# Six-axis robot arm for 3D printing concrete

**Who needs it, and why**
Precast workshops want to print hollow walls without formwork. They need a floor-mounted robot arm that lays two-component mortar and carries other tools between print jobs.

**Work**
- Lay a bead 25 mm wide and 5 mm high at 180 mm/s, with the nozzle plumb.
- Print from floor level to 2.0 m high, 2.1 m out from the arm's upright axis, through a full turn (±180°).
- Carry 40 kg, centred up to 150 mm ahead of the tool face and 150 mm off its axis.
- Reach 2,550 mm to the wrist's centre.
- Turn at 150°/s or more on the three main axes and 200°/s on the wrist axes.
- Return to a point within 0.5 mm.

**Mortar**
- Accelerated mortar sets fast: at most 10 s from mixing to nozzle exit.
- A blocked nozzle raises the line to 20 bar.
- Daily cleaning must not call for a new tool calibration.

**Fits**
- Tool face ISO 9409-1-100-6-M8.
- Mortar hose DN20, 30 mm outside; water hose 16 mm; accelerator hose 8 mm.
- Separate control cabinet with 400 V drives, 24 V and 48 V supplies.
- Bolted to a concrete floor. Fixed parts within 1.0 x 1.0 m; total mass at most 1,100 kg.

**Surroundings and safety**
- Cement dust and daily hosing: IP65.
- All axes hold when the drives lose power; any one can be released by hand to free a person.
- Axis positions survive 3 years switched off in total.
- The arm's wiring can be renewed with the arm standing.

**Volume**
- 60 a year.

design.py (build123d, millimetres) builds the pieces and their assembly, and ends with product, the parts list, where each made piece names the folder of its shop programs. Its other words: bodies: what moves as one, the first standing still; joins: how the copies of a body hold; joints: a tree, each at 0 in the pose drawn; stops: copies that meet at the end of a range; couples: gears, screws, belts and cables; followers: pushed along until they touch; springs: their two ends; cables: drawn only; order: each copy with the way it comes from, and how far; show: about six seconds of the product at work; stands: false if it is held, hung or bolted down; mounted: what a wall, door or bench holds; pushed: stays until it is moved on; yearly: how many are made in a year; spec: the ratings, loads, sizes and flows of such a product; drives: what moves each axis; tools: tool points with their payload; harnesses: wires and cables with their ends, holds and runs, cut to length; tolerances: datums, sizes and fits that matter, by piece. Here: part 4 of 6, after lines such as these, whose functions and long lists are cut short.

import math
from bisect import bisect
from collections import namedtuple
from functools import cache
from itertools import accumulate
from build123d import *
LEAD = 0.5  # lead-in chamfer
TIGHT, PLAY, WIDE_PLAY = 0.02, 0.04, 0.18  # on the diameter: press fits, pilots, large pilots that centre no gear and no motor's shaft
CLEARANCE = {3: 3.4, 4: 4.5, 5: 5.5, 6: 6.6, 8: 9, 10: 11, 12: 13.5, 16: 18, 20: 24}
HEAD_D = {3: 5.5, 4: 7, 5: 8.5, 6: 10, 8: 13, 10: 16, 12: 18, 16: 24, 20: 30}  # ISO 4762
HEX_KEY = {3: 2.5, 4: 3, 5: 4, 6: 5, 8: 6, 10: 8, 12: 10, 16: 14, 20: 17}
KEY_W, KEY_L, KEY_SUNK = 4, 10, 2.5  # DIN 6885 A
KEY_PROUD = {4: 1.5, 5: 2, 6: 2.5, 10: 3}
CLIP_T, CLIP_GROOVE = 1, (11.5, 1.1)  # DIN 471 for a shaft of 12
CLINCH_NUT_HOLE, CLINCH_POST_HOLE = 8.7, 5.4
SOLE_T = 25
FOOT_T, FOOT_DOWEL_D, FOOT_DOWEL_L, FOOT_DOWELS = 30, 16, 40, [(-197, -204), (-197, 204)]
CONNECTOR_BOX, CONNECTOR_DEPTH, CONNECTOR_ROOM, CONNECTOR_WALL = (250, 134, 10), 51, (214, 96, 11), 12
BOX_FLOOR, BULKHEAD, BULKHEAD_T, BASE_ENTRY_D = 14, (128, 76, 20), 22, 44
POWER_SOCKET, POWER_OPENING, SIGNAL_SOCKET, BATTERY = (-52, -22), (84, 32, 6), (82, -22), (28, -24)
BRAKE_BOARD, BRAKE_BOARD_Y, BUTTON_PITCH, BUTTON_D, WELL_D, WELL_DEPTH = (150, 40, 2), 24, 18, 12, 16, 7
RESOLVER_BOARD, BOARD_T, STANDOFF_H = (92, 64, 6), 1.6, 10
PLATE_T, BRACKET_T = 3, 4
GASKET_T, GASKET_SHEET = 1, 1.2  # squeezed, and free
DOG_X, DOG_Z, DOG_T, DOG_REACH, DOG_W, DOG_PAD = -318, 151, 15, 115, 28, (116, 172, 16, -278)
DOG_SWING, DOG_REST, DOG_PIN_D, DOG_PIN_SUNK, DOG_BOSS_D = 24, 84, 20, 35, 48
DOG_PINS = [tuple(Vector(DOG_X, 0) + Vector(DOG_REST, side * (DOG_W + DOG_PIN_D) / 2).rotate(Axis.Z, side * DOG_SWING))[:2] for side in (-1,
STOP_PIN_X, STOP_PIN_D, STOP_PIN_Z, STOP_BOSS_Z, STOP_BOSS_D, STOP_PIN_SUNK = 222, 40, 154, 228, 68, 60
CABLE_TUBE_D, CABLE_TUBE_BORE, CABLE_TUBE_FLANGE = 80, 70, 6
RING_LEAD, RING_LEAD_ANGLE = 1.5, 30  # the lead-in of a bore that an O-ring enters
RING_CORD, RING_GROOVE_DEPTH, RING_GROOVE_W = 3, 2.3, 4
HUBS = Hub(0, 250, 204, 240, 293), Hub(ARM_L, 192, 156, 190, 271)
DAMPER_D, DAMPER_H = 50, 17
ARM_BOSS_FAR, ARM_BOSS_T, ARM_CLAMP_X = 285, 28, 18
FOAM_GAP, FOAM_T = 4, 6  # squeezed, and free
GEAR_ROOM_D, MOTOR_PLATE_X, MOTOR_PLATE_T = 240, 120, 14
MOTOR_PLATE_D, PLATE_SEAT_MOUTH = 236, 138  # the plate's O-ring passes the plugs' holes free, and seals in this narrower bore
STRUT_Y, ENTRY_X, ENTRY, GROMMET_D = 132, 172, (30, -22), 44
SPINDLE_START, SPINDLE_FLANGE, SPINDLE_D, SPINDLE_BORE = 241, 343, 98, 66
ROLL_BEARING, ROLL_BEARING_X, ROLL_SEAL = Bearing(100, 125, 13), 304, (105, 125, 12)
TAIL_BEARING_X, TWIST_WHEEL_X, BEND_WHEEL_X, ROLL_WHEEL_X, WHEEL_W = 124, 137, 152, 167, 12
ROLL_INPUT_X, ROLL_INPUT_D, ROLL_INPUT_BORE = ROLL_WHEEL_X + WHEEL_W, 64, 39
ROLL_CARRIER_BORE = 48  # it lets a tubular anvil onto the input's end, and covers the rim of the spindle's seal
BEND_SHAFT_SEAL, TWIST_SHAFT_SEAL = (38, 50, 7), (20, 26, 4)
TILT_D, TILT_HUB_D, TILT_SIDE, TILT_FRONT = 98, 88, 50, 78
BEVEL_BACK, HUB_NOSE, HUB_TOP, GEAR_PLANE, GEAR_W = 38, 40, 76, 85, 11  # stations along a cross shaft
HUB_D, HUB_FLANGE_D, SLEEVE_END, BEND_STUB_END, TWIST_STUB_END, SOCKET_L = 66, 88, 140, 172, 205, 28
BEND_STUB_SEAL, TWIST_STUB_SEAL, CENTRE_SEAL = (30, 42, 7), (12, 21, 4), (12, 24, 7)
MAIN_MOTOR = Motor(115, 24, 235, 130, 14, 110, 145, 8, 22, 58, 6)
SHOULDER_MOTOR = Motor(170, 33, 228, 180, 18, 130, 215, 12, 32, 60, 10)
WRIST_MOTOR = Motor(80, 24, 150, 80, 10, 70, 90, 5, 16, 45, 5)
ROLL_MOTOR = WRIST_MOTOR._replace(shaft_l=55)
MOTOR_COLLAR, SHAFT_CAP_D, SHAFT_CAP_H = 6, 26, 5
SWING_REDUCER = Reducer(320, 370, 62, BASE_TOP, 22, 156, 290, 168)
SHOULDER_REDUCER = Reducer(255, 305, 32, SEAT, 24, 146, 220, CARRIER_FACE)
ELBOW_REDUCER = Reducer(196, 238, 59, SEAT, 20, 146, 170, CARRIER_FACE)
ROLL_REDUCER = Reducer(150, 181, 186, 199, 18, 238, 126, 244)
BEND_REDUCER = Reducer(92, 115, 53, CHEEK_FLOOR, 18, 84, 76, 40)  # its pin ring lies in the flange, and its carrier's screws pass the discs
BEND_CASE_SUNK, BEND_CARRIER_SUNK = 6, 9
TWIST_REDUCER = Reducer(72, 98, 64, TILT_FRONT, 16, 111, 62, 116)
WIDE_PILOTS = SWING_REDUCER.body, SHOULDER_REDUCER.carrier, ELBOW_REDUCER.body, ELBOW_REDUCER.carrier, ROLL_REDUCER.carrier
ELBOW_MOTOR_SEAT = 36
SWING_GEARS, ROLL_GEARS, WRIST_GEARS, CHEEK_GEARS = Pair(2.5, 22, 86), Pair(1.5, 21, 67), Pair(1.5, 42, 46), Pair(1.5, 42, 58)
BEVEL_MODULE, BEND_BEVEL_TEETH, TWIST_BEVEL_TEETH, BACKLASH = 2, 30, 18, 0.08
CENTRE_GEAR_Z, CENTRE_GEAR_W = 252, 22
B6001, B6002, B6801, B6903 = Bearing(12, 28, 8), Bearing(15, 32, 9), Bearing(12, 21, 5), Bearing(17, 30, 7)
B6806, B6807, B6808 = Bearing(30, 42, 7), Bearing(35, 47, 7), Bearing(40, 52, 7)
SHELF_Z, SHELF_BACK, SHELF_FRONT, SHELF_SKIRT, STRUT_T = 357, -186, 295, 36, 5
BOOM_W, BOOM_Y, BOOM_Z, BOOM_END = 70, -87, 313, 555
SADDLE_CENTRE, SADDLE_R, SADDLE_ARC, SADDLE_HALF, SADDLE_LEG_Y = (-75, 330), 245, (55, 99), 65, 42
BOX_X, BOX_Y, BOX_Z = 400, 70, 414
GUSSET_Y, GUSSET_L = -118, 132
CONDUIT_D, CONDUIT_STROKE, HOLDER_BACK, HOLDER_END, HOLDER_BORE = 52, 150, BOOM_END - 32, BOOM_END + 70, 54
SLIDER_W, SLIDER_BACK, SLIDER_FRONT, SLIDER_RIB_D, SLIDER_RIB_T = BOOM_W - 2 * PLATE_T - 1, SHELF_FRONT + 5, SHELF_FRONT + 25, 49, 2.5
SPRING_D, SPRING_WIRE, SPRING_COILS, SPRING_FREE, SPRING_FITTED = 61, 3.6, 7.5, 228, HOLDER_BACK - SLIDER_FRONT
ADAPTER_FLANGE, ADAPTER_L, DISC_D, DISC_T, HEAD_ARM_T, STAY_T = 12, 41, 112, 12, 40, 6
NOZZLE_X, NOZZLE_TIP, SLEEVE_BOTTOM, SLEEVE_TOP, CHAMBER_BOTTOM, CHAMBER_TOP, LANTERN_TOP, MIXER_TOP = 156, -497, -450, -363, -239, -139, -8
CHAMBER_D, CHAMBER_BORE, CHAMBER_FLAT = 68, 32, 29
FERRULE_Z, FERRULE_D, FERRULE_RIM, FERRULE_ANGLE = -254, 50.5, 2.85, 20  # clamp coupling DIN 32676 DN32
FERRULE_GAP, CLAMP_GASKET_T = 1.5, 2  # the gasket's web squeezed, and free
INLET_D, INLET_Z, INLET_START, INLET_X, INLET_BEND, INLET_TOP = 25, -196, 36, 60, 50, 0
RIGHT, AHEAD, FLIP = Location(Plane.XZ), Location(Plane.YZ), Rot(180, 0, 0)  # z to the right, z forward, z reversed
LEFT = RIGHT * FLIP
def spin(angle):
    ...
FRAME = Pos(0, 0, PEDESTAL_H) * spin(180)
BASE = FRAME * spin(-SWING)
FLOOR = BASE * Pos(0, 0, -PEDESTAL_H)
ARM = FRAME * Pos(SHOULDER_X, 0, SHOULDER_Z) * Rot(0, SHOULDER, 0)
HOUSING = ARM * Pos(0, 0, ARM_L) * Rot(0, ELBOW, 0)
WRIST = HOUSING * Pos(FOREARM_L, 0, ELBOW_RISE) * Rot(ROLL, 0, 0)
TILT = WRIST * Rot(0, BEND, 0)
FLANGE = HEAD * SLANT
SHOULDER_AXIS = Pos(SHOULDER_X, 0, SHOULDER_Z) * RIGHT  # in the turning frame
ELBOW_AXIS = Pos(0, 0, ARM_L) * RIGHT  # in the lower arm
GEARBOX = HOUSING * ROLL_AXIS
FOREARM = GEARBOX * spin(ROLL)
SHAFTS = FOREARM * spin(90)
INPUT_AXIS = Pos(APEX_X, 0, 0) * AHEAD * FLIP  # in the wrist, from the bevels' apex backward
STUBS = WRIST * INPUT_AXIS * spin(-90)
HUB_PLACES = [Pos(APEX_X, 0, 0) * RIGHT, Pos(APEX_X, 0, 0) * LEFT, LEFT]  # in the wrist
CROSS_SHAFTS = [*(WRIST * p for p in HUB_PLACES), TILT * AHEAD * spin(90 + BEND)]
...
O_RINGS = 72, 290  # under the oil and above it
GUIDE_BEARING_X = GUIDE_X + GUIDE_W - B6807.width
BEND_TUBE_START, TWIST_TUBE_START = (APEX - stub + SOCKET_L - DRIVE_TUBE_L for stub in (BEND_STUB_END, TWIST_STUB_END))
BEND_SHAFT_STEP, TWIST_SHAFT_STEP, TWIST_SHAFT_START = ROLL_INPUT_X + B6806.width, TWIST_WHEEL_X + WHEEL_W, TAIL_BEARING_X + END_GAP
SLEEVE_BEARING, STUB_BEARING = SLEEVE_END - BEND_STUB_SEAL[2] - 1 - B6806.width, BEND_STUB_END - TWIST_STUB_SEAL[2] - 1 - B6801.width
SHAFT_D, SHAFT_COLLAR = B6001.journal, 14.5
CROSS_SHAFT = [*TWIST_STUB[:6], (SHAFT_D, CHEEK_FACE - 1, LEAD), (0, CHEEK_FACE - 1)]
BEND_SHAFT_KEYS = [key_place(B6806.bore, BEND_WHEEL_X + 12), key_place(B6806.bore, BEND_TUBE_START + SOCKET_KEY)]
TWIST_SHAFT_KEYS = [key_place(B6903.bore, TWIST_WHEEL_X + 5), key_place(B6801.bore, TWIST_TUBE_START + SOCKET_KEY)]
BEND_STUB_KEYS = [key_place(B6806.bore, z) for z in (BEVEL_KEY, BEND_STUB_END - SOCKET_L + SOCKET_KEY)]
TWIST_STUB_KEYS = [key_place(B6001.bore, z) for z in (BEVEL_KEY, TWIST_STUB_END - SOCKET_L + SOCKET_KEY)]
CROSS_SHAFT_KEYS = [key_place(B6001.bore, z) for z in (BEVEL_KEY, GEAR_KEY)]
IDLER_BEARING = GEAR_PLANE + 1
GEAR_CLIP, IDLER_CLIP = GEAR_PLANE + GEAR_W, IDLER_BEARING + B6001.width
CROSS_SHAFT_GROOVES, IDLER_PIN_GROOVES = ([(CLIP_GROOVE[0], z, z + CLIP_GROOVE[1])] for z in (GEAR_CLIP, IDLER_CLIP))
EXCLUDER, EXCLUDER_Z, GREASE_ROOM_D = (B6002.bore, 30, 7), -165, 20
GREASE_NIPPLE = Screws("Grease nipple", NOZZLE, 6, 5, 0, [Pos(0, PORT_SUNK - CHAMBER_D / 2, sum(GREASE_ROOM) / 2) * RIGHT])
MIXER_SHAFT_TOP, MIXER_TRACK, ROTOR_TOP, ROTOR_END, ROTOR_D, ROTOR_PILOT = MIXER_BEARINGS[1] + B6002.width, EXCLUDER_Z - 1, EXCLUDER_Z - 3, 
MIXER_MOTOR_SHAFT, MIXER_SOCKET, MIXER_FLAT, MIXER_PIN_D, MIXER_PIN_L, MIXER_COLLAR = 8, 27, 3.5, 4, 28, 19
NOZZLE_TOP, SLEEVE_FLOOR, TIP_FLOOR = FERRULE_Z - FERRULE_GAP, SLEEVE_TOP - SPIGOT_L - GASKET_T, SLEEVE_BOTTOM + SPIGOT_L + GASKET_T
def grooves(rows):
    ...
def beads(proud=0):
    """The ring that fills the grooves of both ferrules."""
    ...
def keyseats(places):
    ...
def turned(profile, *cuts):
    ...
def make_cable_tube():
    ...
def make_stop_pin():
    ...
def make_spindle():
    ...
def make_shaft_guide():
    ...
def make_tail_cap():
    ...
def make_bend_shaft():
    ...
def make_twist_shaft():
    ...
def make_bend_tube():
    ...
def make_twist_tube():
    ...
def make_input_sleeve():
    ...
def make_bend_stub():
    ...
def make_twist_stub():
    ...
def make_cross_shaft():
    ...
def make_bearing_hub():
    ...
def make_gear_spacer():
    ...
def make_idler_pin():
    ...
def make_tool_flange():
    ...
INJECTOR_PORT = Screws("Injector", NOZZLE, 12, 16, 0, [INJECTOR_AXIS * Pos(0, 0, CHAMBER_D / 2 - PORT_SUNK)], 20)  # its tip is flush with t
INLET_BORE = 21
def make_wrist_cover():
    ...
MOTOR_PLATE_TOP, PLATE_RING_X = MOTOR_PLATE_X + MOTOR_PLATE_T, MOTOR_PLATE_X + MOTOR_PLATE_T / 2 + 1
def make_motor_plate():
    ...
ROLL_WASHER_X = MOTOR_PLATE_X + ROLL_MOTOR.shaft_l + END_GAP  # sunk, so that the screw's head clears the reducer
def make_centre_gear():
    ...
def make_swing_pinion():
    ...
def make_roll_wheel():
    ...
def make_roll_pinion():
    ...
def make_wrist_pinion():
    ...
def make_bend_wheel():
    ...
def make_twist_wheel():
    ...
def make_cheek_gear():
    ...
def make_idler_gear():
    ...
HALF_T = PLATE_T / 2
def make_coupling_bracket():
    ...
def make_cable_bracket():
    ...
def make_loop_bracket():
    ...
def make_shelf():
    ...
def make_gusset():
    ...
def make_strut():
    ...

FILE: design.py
def boom_slot():
    """The head of the slider's screw meets its ends."""
    end = (BOOM_SLOT_W - HEAD_D[SLIDER_SCREW.size]) / 2
    return hull([(x, 0, BOOM_SLOT_W / 2) for x in (end, CONDUIT_STROKE - end)])


def make_boom():
    with BuildPart() as boom:
        with BuildSketch(Plane.XY.offset(SHELF_FRONT)):
            RectangleRounded(BOOM_W, BOOM_W, 2 * PLATE_T)
            RectangleRounded(BOOM_W - 2 * PLATE_T, BOOM_W - 2 * PLATE_T, PLATE_T, mode=CUT)
        extrude(amount=BOOM_END - SHELF_FRONT)
        add([*cleared(HOLDER_SCREWS), BOOM_SLOT * prism(boom_slot(), -PLATE_T, 0)], mode=CUT)
    return boom.part


SLIDER_BORE = CONDUIT_D + 0.5


def slider_outline():
    return pad(SLIDER_W, SLIDER_W, 5)


def make_conduit_slider():
    with BuildPart() as slider:  # its rib snaps into the conduit's last corrugation
        extrude(Pos(0, 0, SLIDER_BACK) * slider_outline(), SLIDER_FRONT - SLIDER_BACK)
        add(rod(SLIDER_BORE, SLIDER_BACK + SLIDER_RIB_T, SLIDER_FRONT), mode=CUT)
        add(seat_bore(SLIDER_RIB_D, SLIDER_BACK, SLIDER_BACK + SLIDER_RIB_T), mode=CUT)
        add(tapped(SLIDER_SCREW), mode=CUT)
    return slider.part


def make_conduit_spring():
    return washer(SPRING_D - 2 * SPRING_WIRE, SPRING_D, SPRING_FITTED)


def make_box_bracket():
    low, high = SHELF_Z + BRACKET_T / 2, BOX_Z - BRACKET_T / 2
    with BuildPart() as bracket:
        add(RIGHT * bent([(250, low), (298, low), (298 + high - low, high), (BOX_X + 46, high)], BRACKET_T, *both(48, -BOX_Y)))
        add(cleared(BOX_SCREWS), mode=CUT)
    return bracket.part


def make_saddle():
    with BuildPart() as saddle:
        with BuildSketch(Plane.XZ):
            with Locations((SADDLE_R + HALF_T, 0)):
                Rectangle(PLATE_T, 2 * SADDLE_HALF)
        revolve(revolution_arc=SADDLE_ARC[1] - SADDLE_ARC[0])
    return saddle.part


@cache
def make_saddle_leg():
    with BuildPart() as leg:
        with BuildSketch():
            add(polygon([(-35, SHELF_Z), (60, SHELF_Z), (56, 600), (-105, 600)]))
            add(disc(2 * SADDLE_R, *SADDLE_CENTRE), mode=Mode.INTERSECT)
            add(polygon([(-20, 385), (38, 385), (36, 520), (-68, 550)], 10), mode=CUT)
        extrude(amount=BRACKET_T)
    return leg.part


def make_conduit_stay():
    screws, stud = (s.at(RIGHT.inverse()) for s in (STAY_SCREWS, HEAD_CLAMP))
    foot, top = (tuple(s.places[0].position)[:2] for s in (screws, stud))
    return plate(hull([(*foot, 16), (*top, 13)]), HEAD_ARM_T / 2, STAY_T, screws, disc(CLEARANCE[stud.size], *top))


HOOK_D, HOOK_R, HOOK_SHANK, HOOK_TIP = 12, 24, 58, 25


def make_hook():
    with BuildPart() as hook:
        with BuildLine(Plane.XZ):
            shank = Line((0, 0), (0, HOOK_SHANK))
            bow = JernArc(shank @ 1, shank % 1, HOOK_R, -180)
            Line(bow @ 1, bow @ 1 + (bow % 1) * HOOK_TIP)
        with BuildSketch():
            Circle(HOOK_D / 2)
        sweep()
    return hook.part


# ================================================================ bought parts
@cache
def cap_screw(size, length):
    head = HEAD_D[size]
    return turned([(0, -length), (size, -length, min(0.12 * size, 0.6)), (size, 0), (head, 0), (head, size, size / 10), (0, size)], prism(hexagon(HEX_KEY[size]), 0.45 * size, size))


def fitted(screws, shape=None):
    shape = shape or cap_screw(screws.size, screws.length)
    return [screws.frame * p * Pos(0, 0, screws.grip) * shape for p in screws.places]


def race(bearing, gap=0):
    bore, outside, width = bearing
    d = bore + 0.32 * (outside - bore) + gap
    return [(d, 3 * gap), (d, 0.3 * width), (d + 0.15 * width, 0.5 * width), (d, 0.7 * width), (d, width - 3 * gap)]


@cache
def inner_ring(bearing):
    return turned([(bearing.bore, 0, 0.3), *race(bearing), (bearing.bore, bearing.width, 0.3)])


@cache
def outer_ring(bearing):
    _, outside, width = bearing
    return turned([(outside - 4, 0.3), (outside - 4, 0), (outside, 0, 0.3), (outside, width, 0.3), (outside - 4, width), (outside - 4, width - 0.3), *race(bearing, 0.1)[::-1]])


def lip_seal(seal):
    bore, outside, width = seal
    t = min(1, (outside - bore) / 10)
    return turned([(bore, 0), (bore + 3 * t, 0), (bore + 4 * t, width - 2 * t), (outside - 3 * t, width - 2 * t), (outside - 3 * t, 0), (outside, 0), (outside, width), (bore + 2 * t, width), (bore, 2 * t)])


def o_ring(bore):
    return unit(Solid.make_torus((bore - RING_GROOVE_DEPTH) / 2, RING_CORD / 2))


def octagon(across, corner):
    with BuildSketch() as flat:
        Rectangle(across, across)
        chamfer(flat.vertices(), corner)
        fillet(flat.vertices(), 6)
    return flat.sketch.face()


def pilot(d):
    return d - (WIDE_PLAY if d in WIDE_PILOTS else PLAY)


def motor_flange(m):
    return (pad(m.flange, m.flange, 1) & disc(m.circle + 2.2 * m.screw)).face()


def motor_sockets(m):
    """The mouths of the power and of the resolver socket."""
    if m in (WRIST_MOTOR, ROLL_MOTOR):
        return under([Pos(x, -12, -m.length - 4) for x in (-14, 14)])
    return [Pos(m.body / 2 + 10, y, 28 - m.length) * AHEAD for y in (-16, 16)]


def armature(m, gap=0):
    """Shaft, magnet pack, brake disc and resolver rotor."""
    rows = [(0.2, -0.9), (0.3, -0.9), (0.3, -0.82), (0.2, -0.82), (0.2, -0.72), (0.66, -0.72), (0.66, -0.68), (0.25, -0.68), (0.25, -0.58), (0.52, -0.58), (0.52, -0.14), (0.25, -0.14)]
    grown = [(round(d * m.body) + 2 * gap, round(z * m.length) + gap * (-1, -1, 1, 1)[k % 4]) for k, (d, z) in enumerate(rows)]
    return [(0, grown[0][1]), *grown[1:], (grown[-1][0], 4), (0, 4)]


@cache
def motor_case(m):
    cap = 0.24 * m.length - m.length
    with BuildPart() as case:
        extrude(Pos(0, 0, -m.length) * octagon(m.body, m.corner), m.length - m.flange_t, dir=(0, 0, 1))
        fillet(case.edges().group_by(Axis.Z)[0], 4)
        add(prism((pad(300, 300, 1) - octagon(m.body - 2, m.corner)).face(), cap, cap + 1.5), mode=CUT)
        add([prism(motor_flange(m), -m.flange_t, 0), rod(pilot(m.pilot), 0, 4)])
        add([p * rod(8, -1, 2) for p in ring(4, 0.9 * m.body, -m.length)], mode=CUT)
        add([p * rod(20, -11, 0) for p in motor_sockets(m)])
        add(spun(armature(m, 0.05)), mode=CUT)
        add([p * rod(CLEARANCE[m.screw], 0, m.flange_t) for p in motor_bolts(m)], mode=CUT)
        if m is SHOULDER_MOTOR:  # the cap over the shaft's rear end
            add(Pos(0, 0, -m.length) * spun([(0, -SHAFT_CAP_H), (SHAFT_CAP_D, -SHAFT_CAP_H, -2), (SHAFT_CAP_D, 0), (0, 0)]))
    return case.part


def keyed_shaft(d, key, z0, z1, length):
    return [spun([(0, z0), (d, z0), (d, z1, LEAD), (0, z1)]), Pos(0, 0, z1 - 2 - length / 2) * AHEAD * key_shape(key, length, d / 2 + KEY_PROUD[key])]


def motor_rotor(m, end_screw=None):
    with BuildPart() as rotor:
        add([spun(armature(m)), rod(armature(m)[-2][0], 3, MOTOR_COLLAR), *keyed_shaft(m.shaft, m.key, 3, m.shaft_l, m.shaft_l / 2)])
        if end_screw:
            add(tapped(end_screw), mode=CUT)
    return rotor.part


def carrier_skin(r, gap=0):
    """The carrier with its main bearings, which the case holds between two lips."""
    z0, z1 = min(r.back, r.face), max(r.front, r.face)
    d, wide = pilot(r.carrier) + 2 * gap, r.carrier + 4 + 2 * gap
    return spun([(0, z0), (d, z0), (d, r.back + 5 - gap), (wide, r.back + 5 - gap), (wide, r.front - 5 + gap), (d, r.front - 5 + gap), (d, z1), (0, z1)])


def reducer_case(r, bolts, *ports, sink=0):
    with BuildPart() as case:
        add([rod(pilot(r.body), r.back, r.front), rod(r.flange, r.seat, r.seat + r.flange_t)])
        chamfer([e for e in case.edges().filter_by(GeomType.CIRCLE) if e.radius > r.body / 2 or not r.back + 1 < e.center().Z < r.front - 1], LEAD)
        add([carrier_skin(r, 0.05), *cleared(bolts, sink), *ports], mode=CUT)
    return case.part


def make_elbow_reducer_case():
    with BuildPart() as case:
        add(reducer_case(ELBOW_REDUCER, ELBOW_CASE_BOLTS))
        back = ELBOW_REDUCER.back
        add(spun([(MAIN_MOTOR.pilot, ELBOW_MOTOR_SEAT), (190, ELBOW_MOTOR_SEAT, 1), (190, back + 1), (176, back + 1), (176, back - 0.5), (MAIN_MOTOR.pilot, back - 0.5)]))
        add(tapped(ELBOW_MOTOR_BOLTS), mode=CUT)
    return case.part


# A reducer's input as (diameter, from, to) lengths, and its bore likewise.
SWING_INPUT = [(120, 80, 236), (140, 120, 140), (140, 236, CENTRE_GEAR_Z), (100 - PLAY, CENTRE_GEAR_Z, CENTRE_GEAR_Z + 8)], (88, 0, 300)
SHOULDER_INPUT = [(48, 8, 70), (32, 70, 118), (46, 118, 134)], (SHOULDER_MOTOR.shaft, 0, 53)
ELBOW_INPUT = [(36, 52, 105), (24, 105, 122), (34, 122, 136)], (MAIN_MOTOR.shaft, 0, 95)
ROLL_INPUT = [(ROLL_INPUT_D, ROLL_INPUT_X, 232), (68, 205, 215)], (ROLL_INPUT_BORE, 0, 300)
BEND_INPUT = [(28, 58, 72), (18, 72, GEAR_PLANE)], None
TWIST_INPUT = [(20, HUB_NOSE, 100), (28, 76, 90)], (B6001.bore - TIGHT, 0, 101)


def reducer_input(lengths, bore, key=0, holes=()):
    with BuildPart() as shaft:
        add([rod(*row) for row in lengths])
        if bore:
            add([rod(*bore), *holes], mode=CUT)
        else:
            add([spun([(0, GEAR_PLANE), (SHAFT_D, GEAR_PLANE), *CROSS_SHAFT[-2:]]), *keyseats(CROSS_SHAFT_KEYS[1:])])
            add(grooves(CROSS_SHAFT_GROOVES), mode=CUT)
        if key:
            add(keyway(bore[0], key, *bore[1:]), mode=CUT)
    return shaft.part


def reducer_carrier(r, shaft, *holes):
    with BuildPart() as carrier:
        add(carrier_skin(r))
        add([rod(d + 0.1, z0 - 0.05, z1 + 0.05) for d, z0, z1 in shaft[0]], mode=CUT)
        add(list(holes), mode=CUT)
    return carrier.part


@cache
def mitre_gear(teeth, bore):
    """A straight mitre gear with its apex at the origin."""
    m, r = BEVEL_MODULE, BEVEL_MODULE * teeth / 2
    toe, hub = (0.79, 42) if teeth == BEND_BEVEL_TEETH else (0.73, 20)
    cone = lambda up, f=1: (2 * f * (r + up / math.sqrt(2)), f * (r - up / math.sqrt(2)))
    back_r, virtual = r * math.sqrt(2), teeth * math.sqrt(2)

    def flank(up, side, f):
        d, z = cone(up, f)
        return Vector(d / 2, 0, z).rotate(Axis.Z, side * math.degrees(math.pi / teeth - math.sqrt(2) * half_tooth(m, virtual, back_r + up)))

    def gap(f):
        left, right = ([flank(up * m, side, f) for up in (-1.25, -0.7, 0.2, 1.15)] for side in (1, -1))
        lines = [(left[0], left[1]), (right[0], right[1]), (left[0], right[0]), (left[3], right[3])]
        return Wire([Edge.make_three_point_arc(*left[1:]), Edge.make_three_point_arc(*right[1:]), *(Edge.make_line(*ends) for ends in lines)])

    def flat(wire, f):
        plane = Plane((f * r, 0, f * r), z_dir=(1, 0, 1))
        onto = lambda p: p * (plane.origin.dot(plane.z_dir) / p.dot(plane.z_dir))
        return Wire([Edge.make_line(onto(e @ 0), onto(e @ 1)) if e.geom_type == GeomType.LINE else Edge.make_three_point_arc(*(onto(e @ t) for t in (0, 0.5, 1))) for e in wire.edges()])

    cutter = Solid.make_loft([flat(gap(1), f) for f in (toe - 0.04, 1.04)], ruled=True)
    with BuildPart() as wheel:
        front = cone(-1.6 * m, toe)
        revolve(half_section([(bore, front[1]), front, cone(m, toe), cone(m), cone(-1.8 * m), (hub, cone(-1.8 * m)[1]), (hub, BEVEL_BACK), (bore, BEVEL_BACK)]))
        add([spin(360 * (k + 0.5) / teeth) * cutter for k in range(teeth)], mode=CUT)
        add(keyway(bore, KEY_W, 0, BEVEL_BACK), mode=CUT)
    return wheel.part


def unit(*solids, less=()):
    with BuildPart() as whole:
        add(list(solids))
        if less:
            add(list(less), mode=CUT)
    return whole.part


CLAMP_RISE, POST_H = 10, 60
HARNESS_D, BRANCH_D, HEAD_LINES_D, HOSE_D, WATER_D = 24, 23, 12, 30, 16
HOSE_GUIDE_D, CLAMP_W = 36, 22


@cache
def clamp(bore):
    """A rubber-lined pipe clamp on an M8 stud; the line runs along y."""
    eye = Pos(0, 0, CLAMP_RISE + bore / 2) * RIGHT
    return unit(rod(8, -10, 0), prism(hexagon(13), 0, 8), eye * rod(bore + 10, *both(CLAMP_W / 2)), eye * block(*both(bore / 2 + 13), -3, 3, *both(CLAMP_W / 2)), less=[eye * rod(bore, *both(CLAMP_W))])


@cache
def post(size, height, across, stud):
    return unit(rod(size, -stud, 0), prism(hexagon(across), 0, height), less=[rod(size, height - 2 * size, height)])


@cache
def make_oil_plug():
    return turned([(0, -10), (12, -10, LEAD), (12, 0), (22, 0), (22, 5, 1), (0, 5)], prism(hexagon(6), -2, 5))


def make_drain_pipe():
    return unit(rod(12, -SWING_DRAIN.length, 0), rod(17, 0, DRAIN_L - 8), prism(hexagon(19), DRAIN_L - 8, DRAIN_L + 4), less=[rod(7, -SWING_DRAIN.length, DRAIN_L)])


@cache
def set_screw(size, length):
    return turned([(0, -length), (size, -length, LEAD), (size, 0), (0, 0)], prism(hexagon(size / 2), -size / 2, 0))


def nut(size, across, height):
    return unit(prism(hexagon(across), 0, height), less=[rod(size, 0, height)])


def washer(bore, outside, thickness):
    return turned([(bore, 0), (outside, 0), (outside, thickness), (bore, thickness)])


def make_circlip():
    return unit(rod(14.7, 0, CLIP_T, 0.5), prism(pad(4, 8, 1.5, -7), 0, CLIP_T), less=[rod(CLIP_GROOVE[0], 0, CLIP_T), block(-10, 0, -0.6, 0.6, 0, CLIP_T), *(rod(1.7, 0, CLIP_T, -7.3, y) for y in both(2.3))])


def make_clinch_nut():
    return turned([(6, -0.9), (CLINCH_NUT_HOLE, -0.9), (CLINCH_NUT_HOLE, 0), (11, 0), (11, 4), (6, 4)])


def make_board_post():
    return unit(rod(CLINCH_POST_HOLE, -BRACKET_T, STANDOFF_H), less=[rod(3, STANDOFF_H - 6.5, STANDOFF_H)])


def make_hood_seal():
    """As squeezed between the hood's mouth and the gear case."""
    return unit(Solid.extrude(make_hood().faces().sort_by(Axis.X)[-1], (FOAM_GAP, 0, 0)))


def make_damper():
    return turned([(0, -DAMPERS.length), (DAMPERS.size, -DAMPERS.length, LEAD), (DAMPERS.size, 0), (DAMPER_D, 0), (DAMPER_D, DAMPER_H, -4), (0, DAMPER_H)])


def make_floor_anchor():
    return unit(rod(20, -SOLE_T, 30), rod(37, 0, 3), prism(hexagon(30), 3, 21))


def make_dog_pivot():
    top = DOG_PIVOT_L + 9
    return turned([(0, -DOG_PIVOT.length), (10, -DOG_PIVOT.length, LEAD), (10, 0), (DOG_PIVOT_D - PLAY, 0), (DOG_PIVOT_D - PLAY, DOG_PIVOT_L), (18, DOG_PIVOT_L), (18, top, LEAD), (0, top)], prism(hexagon(6), top - 5, top))


@cache
def dowel(d, length):
    return turned([(0, 0), (d, 0, 0.4), (d, length, 0.4), (0, length)])


def make_grommet(bore):
    return turned([(bore, -PLATE_T - 4, -3), (GROMMET_D + 6, -PLATE_T - 4), (GROMMET_D + 6, -PLATE_T), (GROMMET_D, -PLATE_T), (GROMMET_D, 0), (GROMMET_D + 12, 0), (GROMMET_D + 12, 5, -3), (bore, 5, -3)])


def make_entry_bush(bore, hole):
    free = round(1.064 * hole, 1)  # its wall is squeezed by a tenth
    return turned([(bore, -14), (free, -14, 2), (free, 0), (hole + 10, 0), (hole + 10, 6, -3), (bore, 6, -3)])


def make_power_socket():
    at = Pos(*POWER_SOCKET, CONNECTOR_DEPTH)
    return unit(at * prism(pad(113, 43, 4), 0, 4), at * prism(pad(93, 43, 5), 4, 28), at * prism(pad(82, 30, 6), SOCKET_BACK - CONNECTOR_DEPTH, 0), less=[at * prism(pad(85, 35, 3), 14, 28), *cleared(SOCKET_SCREWS)])


def make_signal_socket():
    return unit(rod(20, -SIGNAL_THREAD.length, 0), rod(16, SOCKET_BACK - CONNECTOR_DEPTH, 0), prism(hexagon(25), 0, 6), rod(23, 6, 26), less=[rod(19, 12, 26)])


def make_battery():
    at = Pos(*BATTERY, CONNECTOR_FLOOR)
    return unit(at * prism(pad(68, 12, 3), -3, 0), at * prism(pad(52, 32, 4), -18, 0), less=cleared(BATTERY_SCREWS))


@cache
def make_button():
    """Its sleeve seals in the hole. The key hangs free in it on a thin cone, 0.2 off its switch, and ends 1.5 below the panel."""
    inside, waist = WELL_DEPTH - CONNECTOR_WALL, BUTTON_D + 0.6
    sleeve = [(10, 0.6), (10, inside - 1.5), (BUTTON_D - 0.5, inside - 1.5), (waist + 0.8, inside), (waist, inside), (waist, 0), (WELL_D - 1, 0), (WELL_D - 1, 1), (10.8, 1)]
    return turned([(0, inside - 4.8), (5, inside - 4.8), (5, 2.6), (7.4, 2.6), *sleeve, (8.2, 3), (8.2, WELL_DEPTH - 1.5, -1), (0, WELL_DEPTH - 1.5)])


def make_earth_stud():
    return unit(rod(5, -EARTH_STUD.length, 14), prism(hexagon(9), 0, 4))


def make_air_coupling():
    x = AIR_COUPLING_SCREWS.places[0].position.X
    return unit(AHEAD * prism(pad(52, 56, 6, 0, 306), x, x + 48), Pos(x + 26, 0, 306) * LEFT * rod(26, 20, 34), less=tapped(AIR_COUPLING_SCREWS))


OWN_FEET = EQUIPMENT_SCREWS._replace(places=UNIT_FEET)


VALVE_IN, VALVE_OUT = Pos(0, -20, 50) * RIGHT, Pos(0, -34, 108) * RIGHT


def make_valve():
    return unit(prism(pad(60, 44, 6), 0, 18), prism(hexagon(40), 18, 85), Pos(0, 0, 108) * RIGHT * rod(46, -34, 34), rod(30, 80, 100),
                block(-5, 5, 30, 38, 100, 240), less=tapped(OWN_FEET))


def make_dosing_valve():
    return unit(prism(pad(140, 56, 8), 0, 52), Pos(0, 0, 62) * AHEAD * rod(48, -70, 10), less=tapped(OWN_FEET))


REEL_D, REEL_H = 60, 22


def make_line_reel():
    return turned([(0, 0), (REEL_D, 0), (REEL_D, REEL_H, -4), (0, REEL_H)], tapped(OWN_FEET))


BOX_SOCKETS = [Pos(x, -60, 30) * RIGHT for x in both(20)]


def make_junction_box():
    return unit(prism(pad(90, 100, 8), 0, 100), Pos(0, 0, 50) * LEFT * prism(pad(66, 76, 8), 48, 54), *(Pos(0, 0, z) * LEFT * rod(22, 52, 60) for z in (33, 67)),
                *(socket * rod(16, -15, 0) for socket in BOX_SOCKETS), less=tapped(OWN_FEET))


def make_hose_stop():
    return turned([(HOSE_D, 0), (HOSE_GUIDE_D + 12, 0, -2), (HOSE_GUIDE_D + 12, CLAMP_W, -6), (HOSE_D, CLAMP_W)])


def make_conduit_holder():
    inside = BOOM_W - 2 * PLATE_T
    with BuildPart() as holder:
        add([prism(pad(inside - 0.2, inside - 0.4, 4, 0.1), HOLDER_BACK, BOOM_END), prism(octagon(88, 20), BOOM_END, HOLDER_END - 12), rod(74, HOLDER_END - 12, HOLDER_END)])
        add([Pos(44, y, BOOM_END + 36) * AHEAD * cap_screw(6, 10) for y in both(16)])  # these close its two shells
        add([seat_bore(HOLDER_BORE, HOLDER_BACK, HOLDER_END, 5, 20), *tapped(HOLDER_SCREWS, HOSE_POST)], mode=CUT)
    return holder.part

def make_mixer_motor():
    rim = [(28, LANTERN_TOP), (28, MIXER_SHAFT_TOP + 0.1), (B6002.outside - PLAY, MIXER_SHAFT_TOP + 0.1), (B6002.outside - PLAY, LANTERN_TOP)]  # shuts the bearings in
    return turned([(0, LANTERN_TOP + 40), (8.1, LANTERN_TOP + 40), (8.1, LANTERN_TOP), *rim, (CHAMBER_D - 5, LANTERN_TOP), (CHAMBER_D - 5, LANTERN_TOP + 6),
                   (42, LANTERN_TOP + 6), (42, -20), (40, -20), (40, MIXER_TOP - 10, 2), (14, MIXER_TOP - 10), (14, MIXER_TOP), (0, MIXER_TOP)], cleared(MIXER_SCREWS))


def make_mixer_excluder():
    bore, outside, width = EXCLUDER
    return turned([(bore, 0), (outside, 0), (outside, width, LEAD), (GREASE_ROOM_D, width), (GREASE_ROOM_D, 3, -1), (bore, 1)])


def make_grease_nipple():
    head = spun([(0, 0), (5, 0), (5, 5.5), (6.5, 7, -1), (4, 10), (0, 10)])
    return unit(rod(GREASE_NIPPLE.size, -GREASE_NIPPLE.length, 0), prism(hexagon(7), 0, 3), head)


def make_mixer_motor_shaft():
    end = MIXER_SHAFT_TOP - MIXER_SOCKET + 2
    return unit(rod(MIXER_MOTOR_SHAFT - TIGHT, end, LANTERN_TOP + 39.9), less=[block(MIXER_FLAT, 5, -4, 4, end, end + 15)])


@cache
def make_nozzle_clamp():
    """One half, with a tapped ear and a plain one."""
    slope, rim = math.tan(math.radians(FERRULE_ANGLE)), FERRULE_GAP / 2 + FERRULE_RIM
    flank = [(FERRULE_D + 2, rim - slope), (FERRULE_D - 6, rim + 3 * slope), (FERRULE_D - 6, 8), (62, 8, 2)]
    with BuildPart() as half:
        revolve(half_section([*flank, *((d, -z, *edge) for d, z, *edge in reversed(flank))]))
        add([block(*both(10, x), 0, CLAMP_GAP / 2 + CLAMP_EAR_T, -6, 6) for x in both(CLAMP_EAR - 1)])
        split(bisect_by=Plane.ZX.offset(CLAMP_GAP / 2))
        add([*tapped(CLAMP_SCREWS.only(0, 1)), *cleared(CLAMP_SCREWS.only(1))], mode=CUT)
    return half.part


def flat_ring(bore, outside):
    """As free, about the gap of GASKET_T that it is squeezed into."""
    return turned([(d, GASKET_T / 2 + side * GASKET_SHEET / 2) for d, side in ((bore, -1), (outside, -1), (outside, 1), (bore, 1))])


def make_clamp_gasket():
    """As free, with a bead on each face."""
    proud = (CLAMP_GASKET_T - FERRULE_GAP) / 2
    return unit(rod(FERRULE_D, NOZZLE_TOP - proud, FERRULE_Z + proud), beads(proud), less=[rod(CHAMBER_BORE, *both(5, FERRULE_Z))])


COUPLING_TOP, SWIVEL_Z = 90, 52


def swivel_race(gap=0):
    return [(INLET_BORE, 34), (30 + 2 * gap, 34), (30 + 2 * gap, 40 - gap), (36 + 2 * gap, 40 - gap), (36 + 2 * gap, 46 + gap), (30 + 2 * gap, 46 + gap), (30 + 2 * gap, SWIVEL_Z)]


def make_hose_coupling():
    with BuildPart() as coupling:
        revolve(half_section([(INLET_BORE, -25), (36, -25, 1), (36, 30), (44, 30, 1), (44, SWIVEL_Z, 1), *swivel_race(0.05)[::-1]]))
        add([prism(hexagon(41), -22, -4), prism(hexagon(41), 6, 20)])
        add([rod(INLET_D, -25, 0), rod(INLET_BORE, 0, SWIVEL_Z)], mode=CUT)
    return coupling.part


def make_hose_swivel():
    return turned([*swivel_race(), (36, SWIVEL_Z + 1), (36, COUPLING_TOP, 1), (INLET_BORE, COUPLING_TOP)])


INJECTOR_STEM, INJECTOR_INLET = Pos(0, 0, 34) * Rot(-48, 0, 0), Pos(-24, 0, 20) * AHEAD * FLIP


def make_injector():
    return unit(rod(12, -INJECTOR_PORT.length, 0), prism(hexagon(18), 0, 12), rod(16, 12, 40), INJECTOR_STEM * rod(20, -10, 72), INJECTOR_STEM * rod(26, 72, 108), INJECTOR_STEM * INJECTOR_INLET * rod(12, -24, 0))


# ================================================================ assembly
WHEEL_KEYS, TUBE_KEYS = ([SHAFTS * p for p in pair] for pair in zip(BEND_SHAFT_KEYS, TWIST_SHAFT_KEYS))
SHAFT_KEYS = [*WHEEL_KEYS, *(STUBS * p for p in BEND_STUB_KEYS + TWIST_STUB_KEYS), *(shaft * p for shaft in CROSS_SHAFTS for p in CROSS_SHAFT_KEYS), *TUBE_KEYS]
ROLL_BEARING_SEAT, GUIDE_BEARING_SEAT = (FOREARM * Pos(0, 0, z) for z in (ROLL_BEARING_X, GUIDE_BEARING_X))
BEND_BEARING_SEATS = [SHAFTS * Pos(0, 0, ROLL_INPUT_X), *(STUBS * Pos(0, 0, z) for z in (HUB_NOSE, SLEEVE_BEARING))]
STUB_BEARING_SEATS = [STUBS * Pos(0, 0, z) for z in (HUB_NOSE, STUB_BEARING)]
CROSS_BEARING_SEATS = [*(shaft * Pos(0, 0, z) for shaft in CROSS_SHAFTS[:3] for z in (HUB_NOSE, HUB_TOP - B6001.width)), *(WRIST * p * Pos(0, 0, IDLER_BEARING) for p in IDLER_PLACES)]
TAIL_BEARING_SEAT, TILT_BEARING_SEAT = GEARBOX * Pos(0, 0, TAIL_BEARING_X), WRIST * LEFT * Pos(0, 0, TILT_SIDE - B6808.width)
CHEEK_GEAR_AXES = [*CROSS_SHAFTS[:3], WRIST * RIGHT]
CLIP_SEATS = [*(p * Pos(0, 0, GEAR_CLIP) for p in CHEEK_GEAR_AXES), *(WRIST * p * Pos(0, 0, IDLER_CLIP) for p in IDLER_PLACES)]
ELBOW_MOTOR = HOUSING * RIGHT * Pos(0, 0, ELBOW_MOTOR_SEAT)
INNER_CLAMPS = ARM_CLAMPS._replace(name="Harness clamp", places=under([p * Pos(0, 0, -ARM_BOSS_T) for p in ARM_CLAMPS.places]))
TIE_POSTS = [s.frame * p for s in (HOUSING_POST, HOSE_POST) for p in s.places]
# The wrist draws the mortar hose forward through its clamp; the weight of its hanging length draws it back, as far as the stop.
HOSE_CLAMP, HOSE_EYE = TIE_POSTS[-1] * Pos(0, 0, POST_H), CLAMP_RISE + HOSE_GUIDE_D / 2
ENTRY_BUSH = HOUSING * Pos(ENTRY_X, *ENTRY) * AHEAD
COUPLING = NOZZLE * Pos(INLET_X, 0, INLET_TOP)

if __name__ == "__main__":
    pedestal_wall, key, grommet = make_pedestal_wall(), unit(key_shape()), make_grommet(GROMMET_D - 8)
    circlip, clinch_nut, board_post, earth_stud = make_circlip(), make_clinch_nut(), make_board_post(), make_earth_stud()
    shoulder, elbow = FRAME * SHOULDER_AXIS, HOUSING * RIGHT
    assembly = Compound(children=[
        FLOOR * make_pedestal_sole(),  # Pedestal sole-1
        *[p * pedestal_wall for p in PEDESTAL_WALLS[:-1]],  # Pedestal wall
        PEDESTAL_WALLS[-1] * make_hatch_wall(),  # Hatch wall-1
        PEDESTAL_WALLS[-1] * make_hatch_cover(),  # Hatch cover-1
        *fitted(HATCH_SCREWS),  # Hatch screw
        WEB_CLAMPS.frame * make_harness_web(),  # Harness web-1
        BASE * make_pedestal_top(),  # Pedestal top-1
        *fitted(ANCHORS, make_floor_anchor()),  # Floor anchor

        BASE * make_base(),  # Base-1
        *fitted(FOOT_BOLTS),  # Foot bolt
        *[BASE * Pos(*p, -FOOT_DOWEL_L / 2) * dowel(FOOT_DOWEL_D, FOOT_DOWEL_L) for p in FOOT_DOWELS],  # Foot dowel
        *[BASE * p * make_entry_bush(HARNESS_D, BASE_ENTRY_D) for p in BASE_BUSHES],  # Base bush
        BASE * Pos(DOG_X, 0, DOG_Z + 0.1) * make_stop_dog(),  # Stop dog-1
        *fitted(DOG_PIVOT, make_dog_pivot()),  # Dog pivot
        *[BASE * Pos(*p, DOG_Z - DOG_PIN_SUNK) * dowel(DOG_PIN_D, DOG_PIN_SUNK + DOG_T) for p in DOG_PINS],  # Dog dowel
        CONNECTORS * make_connector_gasket(),  # Connector gasket-1
        CONNECTORS * make_connector_box(),  # Connector box-1
        *fitted(CONNECTOR_SCREWS),  # Connector box screw
        CONNECTORS * make_power_socket(),  # Power socket-1
        *fitted(SOCKET_SCREWS),  # Socket screw
        *fitted(SIGNAL_THREAD, make_signal_socket()),  # Signal socket
        *[s for seat in (EARTH_STUD, BASE_EARTH, ARM_EARTH) for s in fitted(seat, earth_stud)],  # Earth stud
        CONNECTORS * make_battery(),  # Battery-1
        *fitted(BATTERY_SCREWS),  # Battery screw
        *[CONNECTORS * Pos(x, y + BRAKE_BOARD_Y, CONNECTOR_DEPTH - WELL_DEPTH) * make_button() for x, y in BUTTONS],  # Brake button
        *fitted(BRAKE_POSTS, post(3, STANDOFF_H, 5.5, 5)),  # Standoff
        CONNECTORS * BRAKE_BOARD_SEAT * make_brake_board(),  # Brake board-1
        *fitted(BRAKE_BOARD_SCREWS),  # Brake board screw
        BASE * SIDE_WALL * make_board_cover_gasket(),  # Board cover gasket-1
        BASE * SIDE_WALL * make_board_cover(),  # Board cover-1
        *[BASE * SIDE_WALL * p * board_post for p in RESOLVER_POSTS],  # Board post
        *fitted(BOARD_COVER_SCREWS),  # Board cover screw
        BASE * SIDE_WALL * RESOLVER_BOARD_SEAT * make_resolver_board(),  # Resolver board-1
        *fitted(RESOLVER_BOARD_SCREWS),  # Resolver board screw

        BASE * reducer_case(SWING_REDUCER, SWING_CASE_BOLTS, SWING_DRAIN.places[0] * rod(18, 0, 2), *tapped(SWING_DRAIN)),  # Swing reducer case-1
        *fitted(SWING_DRAIN, make_drain_pipe()),  # Drain pipe
        FRAME * reducer_carrier(SWING_REDUCER, SWING_INPUT, seat_bore(CABLE_TUBE_D, 100, SWING_REDUCER.back, RING_LEAD, RING_LEAD_ANGLE),
                                *cleared(SWING_CARRIER_BOLTS, 14), *tapped(CABLE_TUBE_SCREWS)),  # Swing reducer carrier-1
        FRAME * reducer_input(*SWING_INPUT, holes=tapped(CENTRE_GEAR_SCREWS)),  # Swing reducer input-1
        *fitted(SWING_CASE_BOLTS),  # Swing case bolt
        *fitted(SWING_CARRIER_BOLTS),  # Swing carrier bolt
        FRAME * make_centre_gear(),  # Centre gear-1
        *fitted(CENTRE_GEAR_SCREWS),  # Centre gear screw
        FRAME * make_cable_tube(),  # Cable tube-1
        *[FRAME * Pos(0, 0, z) * o_ring(CABLE_TUBE_D) for z in O_RINGS],  # Cable tube O-ring
        *fitted(CABLE_TUBE_SCREWS),  # Cable tube screw
        FRAME * make_frame(),  # Frame-1
        FRAME * Pos(STOP_PIN_X, 0, 0) * make_stop_pin(),  # Stop pin-1
        *fitted(STOP_SET_SCREW, set_screw(6, 16)),  # Stop set screw
        FRAME * SWING_MOTOR_SEAT * motor_case(MAIN_MOTOR),  # Main motor-1
        SWING_ROTOR * motor_rotor(MAIN_MOTOR, SWING_PINION_SCREW),  # Main rotor-1
        SWING_PINION * make_swing_pinion(),  # Swing pinion-1
        SWING_PINION * Pos(0, 0, SWING_PINION_Z) * FLIP * washer(*SWING_WASHER),  # Swing washer-1
        *fitted(SWING_PINION_SCREW),  # Swing pinion screw
        *fitted(SWING_MOTOR_BOLTS),  # Swing motor bolt
        FRAME * make_coupling_bracket(),  # Coupling bracket-1
        *fitted(BRACKET_SCREWS),  # Coupling bracket screw
        FRAME * make_air_coupling(),  # Air coupling-1
        *fitted(AIR_COUPLING_SCREWS),  # Air coupling screw
        *[s for plugs in (FRAME_PLUGS, SWING_FILLER, HOUSING_PLUG) for s in fitted(plugs, make_oil_plug())],  # Oil plug
        *[s for plugs in (SWING_LEVEL, HOUSING_DRAIN, WRIST_PLUG.at(RIGHT), WRIST_PLUG.at(LEFT), TILT_PLUG) for s in fitted(plugs, set_screw(plugs.size, plugs.length))],  # Taper plug
        *[s for seat in (FRAME_CLAMP, LOOP_CLAMP, INNER_CLAMPS, WEB_CLAMPS.only(1)) for s in fitted(seat, clamp(HARNESS_D))],  # Harness clamp
        FRAME * make_cable_bracket(),  # Cable bracket-1
        *fitted(CABLE_BRACKET_SCREWS),  # Cable bracket screw
        *[s for seat in (BRANCH_CLAMP, WEB_CLAMPS.only(0, 1)) for s in fitted(seat, clamp(BRANCH_D))],  # Branch clamp

        shoulder * reducer_case(SHOULDER_REDUCER, SHOULDER_CASE_BOLTS),  # Shoulder reducer case-1
        ARM * RIGHT * reducer_carrier(SHOULDER_REDUCER, SHOULDER_INPUT, *tapped(SHOULDER_HUB_BOLTS)),  # Shoulder reducer carrier-1
        shoulder * spin(180) * reducer_input(*SHOULDER_INPUT, SHOULDER_MOTOR.key),  # Shoulder reducer input-1
        *fitted(SHOULDER_CASE_BOLTS),  # Shoulder case bolt
        FRAME * SHOULDER_MOTOR_SEAT * motor_case(SHOULDER_MOTOR),  # Shoulder motor-1
        FRAME * SHOULDER_MOTOR_SEAT * motor_rotor(SHOULDER_MOTOR),  # Shoulder rotor-1
        *fitted(SHOULDER_MOTOR_BOLTS),  # Shoulder motor bolt
        ARM * make_lower_arm(),  # Lower arm-1
        *fitted(SHOULDER_HUB_BOLTS),  # Shoulder hub bolt
        *fitted(ELBOW_HUB_BOLTS),  # Elbow hub bolt
        *[ARM * RIGHT * spin(a) * make_shoulder_hub_cover() for a in (0, 180)],  # Shoulder hub cover
        *[ARM * ELBOW_AXIS * spin(a) * make_elbow_hub_cover() for a in (0, 180)],  # Elbow hub cover
        *fitted(HUB_COVER_SCREWS),  # Hub cover screw
        *[ARM * RIGHT * Pos(0, hub.z, hub.far + PLATE_T) * grommet for hub in HUBS],  # Grommet
        *fitted(DAMPERS, make_damper()),  # Damper
        *[s for seat in (ARM_CLAMPS, SHELF_CLAMP, HEAD_CLAMP) for s in fitted(seat, clamp(CONDUIT_D))],  # Conduit clamp
        *[p * post(8, POST_H, 13, 10) for p in TIE_POSTS],  # Tie post

        HOUSING * make_elbow_housing(),  # Elbow housing-1
        elbow * make_elbow_reducer_case(),  # Elbow reducer case-1
        ARM * ELBOW_AXIS * reducer_carrier(ELBOW_REDUCER, ELBOW_INPUT, *tapped(ELBOW_HUB_BOLTS)),  # Elbow reducer carrier-1
        elbow * reducer_input(*ELBOW_INPUT, MAIN_MOTOR.key),  # Elbow reducer input-1
        *fitted(ELBOW_CASE_BOLTS),  # Elbow case bolt
        ELBOW_MOTOR * motor_case(MAIN_MOTOR),  # Main motor-2
        ELBOW_MOTOR * motor_rotor(MAIN_MOTOR, SWING_PINION_SCREW),  # Main rotor-2
        *fitted(ELBOW_MOTOR_BOLTS),  # Elbow motor bolt
        elbow * make_motor_cover_gasket(),  # Motor cover gasket-1
        elbow * make_motor_cover(),  # Motor cover-1
        *fitted(SIDE_COVER_SCREWS),  # Motor cover screw
        HOUSING * make_hood_gasket(),  # Hood gasket-1
        HOUSING * make_hood(),  # Hood-1
        HOUSING * make_hood_seal(),  # Hood seal-1
        *fitted(HOOD_SCREWS),  # Hood screw
        HOUSING * make_loop_bracket(),  # Loop bracket-1
        HOUSING * LOOP_CLAMP.places[0] * FLIP * Pos(0, 0, LOOP_CLAMP.through) * nut(8, 13, 4),  # Loop nut-1
        *fitted(LOOP_BRACKET_SCREWS),  # Loop bracket screw
        ENTRY_BUSH * make_entry_bush(HARNESS_D, GROMMET_D),  # Entry bush-1

        GEARBOX * make_motor_plate(),  # Motor plate-1
        GEARBOX * Pos(0, 0, PLATE_RING_X) * o_ring(MOTOR_PLATE_D),  # Motor plate O-ring-1
        *fitted(MOTOR_PLATE_SCREWS),  # Motor plate screw
        GEARBOX * ROLL_MOTOR_SEAT * motor_case(ROLL_MOTOR),  # Roll motor-1
        ROLL_ROTOR * motor_rotor(ROLL_MOTOR, ROLL_PINION_SCREW),  # Roll rotor-1
        *fitted(ROLL_MOTOR_SCREWS),  # Roll motor screw

        *[GEARBOX * seat * motor_case(WRIST_MOTOR) for seat in WRIST_MOTOR_SEATS],  # Wrist motor
        *[p * Pos(0, 0, MOTOR_PLATE_X) * motor_rotor(WRIST_MOTOR) for p in (BEND_PINION, TWIST_PINION)],  # Wrist rotor
        *fitted(WRIST_MOTOR_SCREWS),  # Wrist motor screw
        ROLL_PINION * make_roll_pinion(),  # Roll pinion-1
        *[p * washer(*END_WASHER) for p in (ROLL_PINION * Pos(0, 0, ROLL_WASHER_X), TAIL_BEARING_SEAT * FLIP)],  # End washer
        *fitted(ROLL_PINION_SCREW),  # Roll pinion screw
        *[p * make_wrist_pinion() for p in WRIST_PINIONS],  # Wrist pinion
        *[s for p in WRIST_PINIONS for s in fitted(WRIST_SET_SCREW._replace(frame=p), set_screw(5, 6))],  # Wrist set screw
        GEARBOX * make_nose(),  # Nose-1
        *fitted(NOSE_BOLTS),  # Nose bolt
        GEARBOX * reducer_case(ROLL_REDUCER, ROLL_CASE_BOLTS),  # Roll reducer case-1
        FOREARM * reducer_carrier(ROLL_REDUCER, ROLL_INPUT, rod(ROLL_CARRIER_BORE, ROLL_REDUCER.back, ROLL_REDUCER.face), seat_bore(SPINDLE_D, SPINDLE_START, ROLL_REDUCER.face), *cleared(ROLL_CARRIER_BOLTS, 9)),  # Roll reducer carrier-1
        FOREARM * reducer_input(*ROLL_INPUT, holes=[seat_bore(B6806.seat, BEND_SHAFT_STEP, ROLL_INPUT_X), *tapped(ROLL_WHEEL_BOLTS)]),  # Roll reducer input-1
        *fitted(ROLL_CASE_BOLTS),  # Roll case bolt
        *fitted(ROLL_CARRIER_BOLTS),  # Roll carrier bolt
        ROLL_BEARING_SEAT * outer_ring(ROLL_BEARING),  # Roll bearing outer-1
        ROLL_BEARING_SEAT * inner_ring(ROLL_BEARING),  # Roll bearing inner-1
        GEARBOX * Pos(0, 0, NOSE_RECESS - ROLL_SEAL[2] - 1) * lip_seal(ROLL_SEAL),  # Roll seal-1
        FOREARM * make_spindle(),  # Spindle-1
        FOREARM * Pos(0, 0, SPINDLE_START) * lip_seal(BEND_SHAFT_SEAL),  # Bend shaft seal-1
        SHAFTS * Pos(0, 0, BEND_WHEEL_X) * lip_seal(TWIST_SHAFT_SEAL),  # Twist shaft seal-1
        FOREARM * make_roll_wheel(),  # Roll wheel-1
        *fitted(ROLL_WHEEL_BOLTS),  # Roll wheel bolt
        FOREARM * make_forearm_tube(),  # Forearm tube-1
        *fitted(SPINDLE_BOLTS),  # Spindle bolt
        FOREARM * make_shaft_guide(),  # Shaft guide-1
        GUIDE_BEARING_SEAT * outer_ring(B6807),  # Guide bearing outer-1
        GUIDE_BEARING_SEAT * inner_ring(B6807),  # Guide bearing inner-1
        SHAFTS * make_bend_shaft(),  # Bend shaft-1
        SHAFTS * Pos(0, 0, BEND_TUBE_START) * make_bend_tube(),  # Bend tube-1
        SHAFTS * make_bend_wheel(),  # Bend wheel-1
        SHAFTS * make_twist_shaft(),  # Twist shaft-1
        SHAFTS * Pos(0, 0, TWIST_TUBE_START) * make_twist_tube(),  # Twist tube-1
        SHAFTS * make_twist_wheel(),  # Twist wheel-1
        TAIL_BEARING_SEAT * outer_ring(B6903),  # Tail bearing outer-1
        TAIL_BEARING_SEAT * inner_ring(B6903),  # Tail bearing inner-1
        *fitted(TAIL_SCREW),  # Tail screw
        GEARBOX * make_tail_cap(),  # Tail cap-1
        *fitted(TAIL_CAP_SCREWS),  # Tail cap screw
        *[p * outer_ring(B6806) for p in BEND_BEARING_SEATS],  # Bend bearing outer
        *[p * inner_ring(B6806) for p in BEND_BEARING_SEATS],  # Bend bearing inner
        *[p * key for p in SHAFT_KEYS],  # Key

        WRIST * make_wrist_housing(),  # Wrist housing-1
        *fitted(WRIST_BOLTS),  # Wrist bolt
        WRIST * INPUT_AXIS * make_input_sleeve(),  # Input sleeve-1
        *fitted(SLEEVE_SCREWS),  # Sleeve screw
        STUBS * make_bend_stub(),  # Bend stub-1
        STUBS * make_twist_stub(),  # Twist stub-1
        STUBS * Pos(0, 0, SLEEVE_END - BEND_STUB_SEAL[2]) * lip_seal(BEND_STUB_SEAL),  # Bend stub seal-1
        STUBS * Pos(0, 0, BEND_STUB_END - TWIST_STUB_SEAL[2]) * lip_seal(TWIST_STUB_SEAL),  # Twist stub seal-1
        CROSS_SHAFTS[2] * Pos(0, 0, HUB_TOP - B6001.width - 1) * FLIP * lip_seal(CENTRE_SEAL),  # Centre seal-1
        *[p * outer_ring(B6801) for p in STUB_BEARING_SEATS],  # Stub bearing outer
        *[p * inner_ring(B6801) for p in STUB_BEARING_SEATS],  # Stub bearing inner
        STUBS * mitre_gear(BEND_BEVEL_TEETH, B6806.bore - TIGHT),  # Hollow bevel-1
        CROSS_SHAFTS[0] * mitre_gear(BEND_BEVEL_TEETH, B6001.bore - TIGHT),  # Large bevel-1
        *[p * mitre_gear(TWIST_BEVEL_TEETH, B6001.bore - TIGHT) for p in (STUBS, *CROSS_SHAFTS[1:])],  # Small bevel
        *[WRIST * p * make_bearing_hub() for p in HUB_PLACES],  # Bearing hub
        *fitted(HUB_SCREWS),  # Bearing hub screw
        *[p * make_cross_shaft() for p in CROSS_SHAFTS],  # Cross shaft
        *[p * outer_ring(B6001) for p in CROSS_BEARING_SEATS],  # Cross bearing outer
        *[p * inner_ring(B6001) for p in CROSS_BEARING_SEATS],  # Cross bearing inner
        *[p * make_gear_spacer() for p in CROSS_SHAFTS[:3]],  # Gear spacer
        *[p * make_cheek_gear() for p in CHEEK_GEAR_AXES],  # Cheek gear
        *[p * circlip for p in CLIP_SEATS],  # Circlip
        *[WRIST * p * make_idler_pin() for p in IDLER_PLACES],  # Idler pin
        *[WRIST * p * spin(180 / CHEEK_GEARS.wheel) * make_idler_gear() for p in IDLER_PLACES],  # Idler gear
        *[WRIST * side * make_wrist_gasket() for side in (RIGHT, LEFT)],  # Wrist gasket
        *[WRIST * side * make_wrist_cover() for side in (RIGHT, LEFT)],  # Wrist cover
        *fitted(WRIST_COVER_SCREWS),  # Wrist cover screw
        WRIST * RIGHT * reducer_case(BEND_REDUCER, BEND_CASE_SCREWS, sink=BEND_CASE_SUNK),  # Bend reducer case-1
        TILT * RIGHT * reducer_carrier(BEND_REDUCER, BEND_INPUT, *cleared(BEND_CARRIER_SCREWS, BEND_CARRIER_SUNK)),  # Bend reducer carrier-1
        WRIST * RIGHT * reducer_input(*BEND_INPUT),  # Bend reducer input-1
        *fitted(BEND_CASE_SCREWS),  # Bend case screw
        *fitted(BEND_CARRIER_SCREWS),  # Bend carrier screw
        TILT * make_tilting_body(),  # Tilting body-1
        TILT_BEARING_SEAT * outer_ring(B6808),  # Tilt bearing outer-1
        TILT_BEARING_SEAT * inner_ring(B6808),  # Tilt bearing inner-1
        TILT * AHEAD * reducer_case(TWIST_REDUCER, TWIST_CASE_SCREWS),  # Twist reducer case-1
        FLANGE * reducer_carrier(TWIST_REDUCER, TWIST_INPUT, *tapped(FLANGE_SCREWS)),  # Twist reducer carrier-1
        CROSS_SHAFTS[3] * reducer_input(*TWIST_INPUT, KEY_W),  # Twist reducer input-1
        *fitted(TWIST_CASE_SCREWS),  # Twist case screw
        FLANGE * make_tool_flange(),  # Tool flange-1
        *fitted(FLANGE_SCREWS),  # Flange screw

        *[HOUSING * Pos(0, y, 0) * RIGHT * make_strut() for y in (STRUT_Y + STRUT_T, -STRUT_Y)],  # Strut
        *fitted(STRUT_BOLTS),  # Strut bolt
        HOUSING * make_shelf(),  # Shelf-1
        HOUSING * Pos(0, GUSSET_Y, 0) * RIGHT * make_gusset(),  # Gusset-1
        *[HOUSING * p * clinch_nut for p in under(SHELF_SCREWS.places)],  # Shelf nut
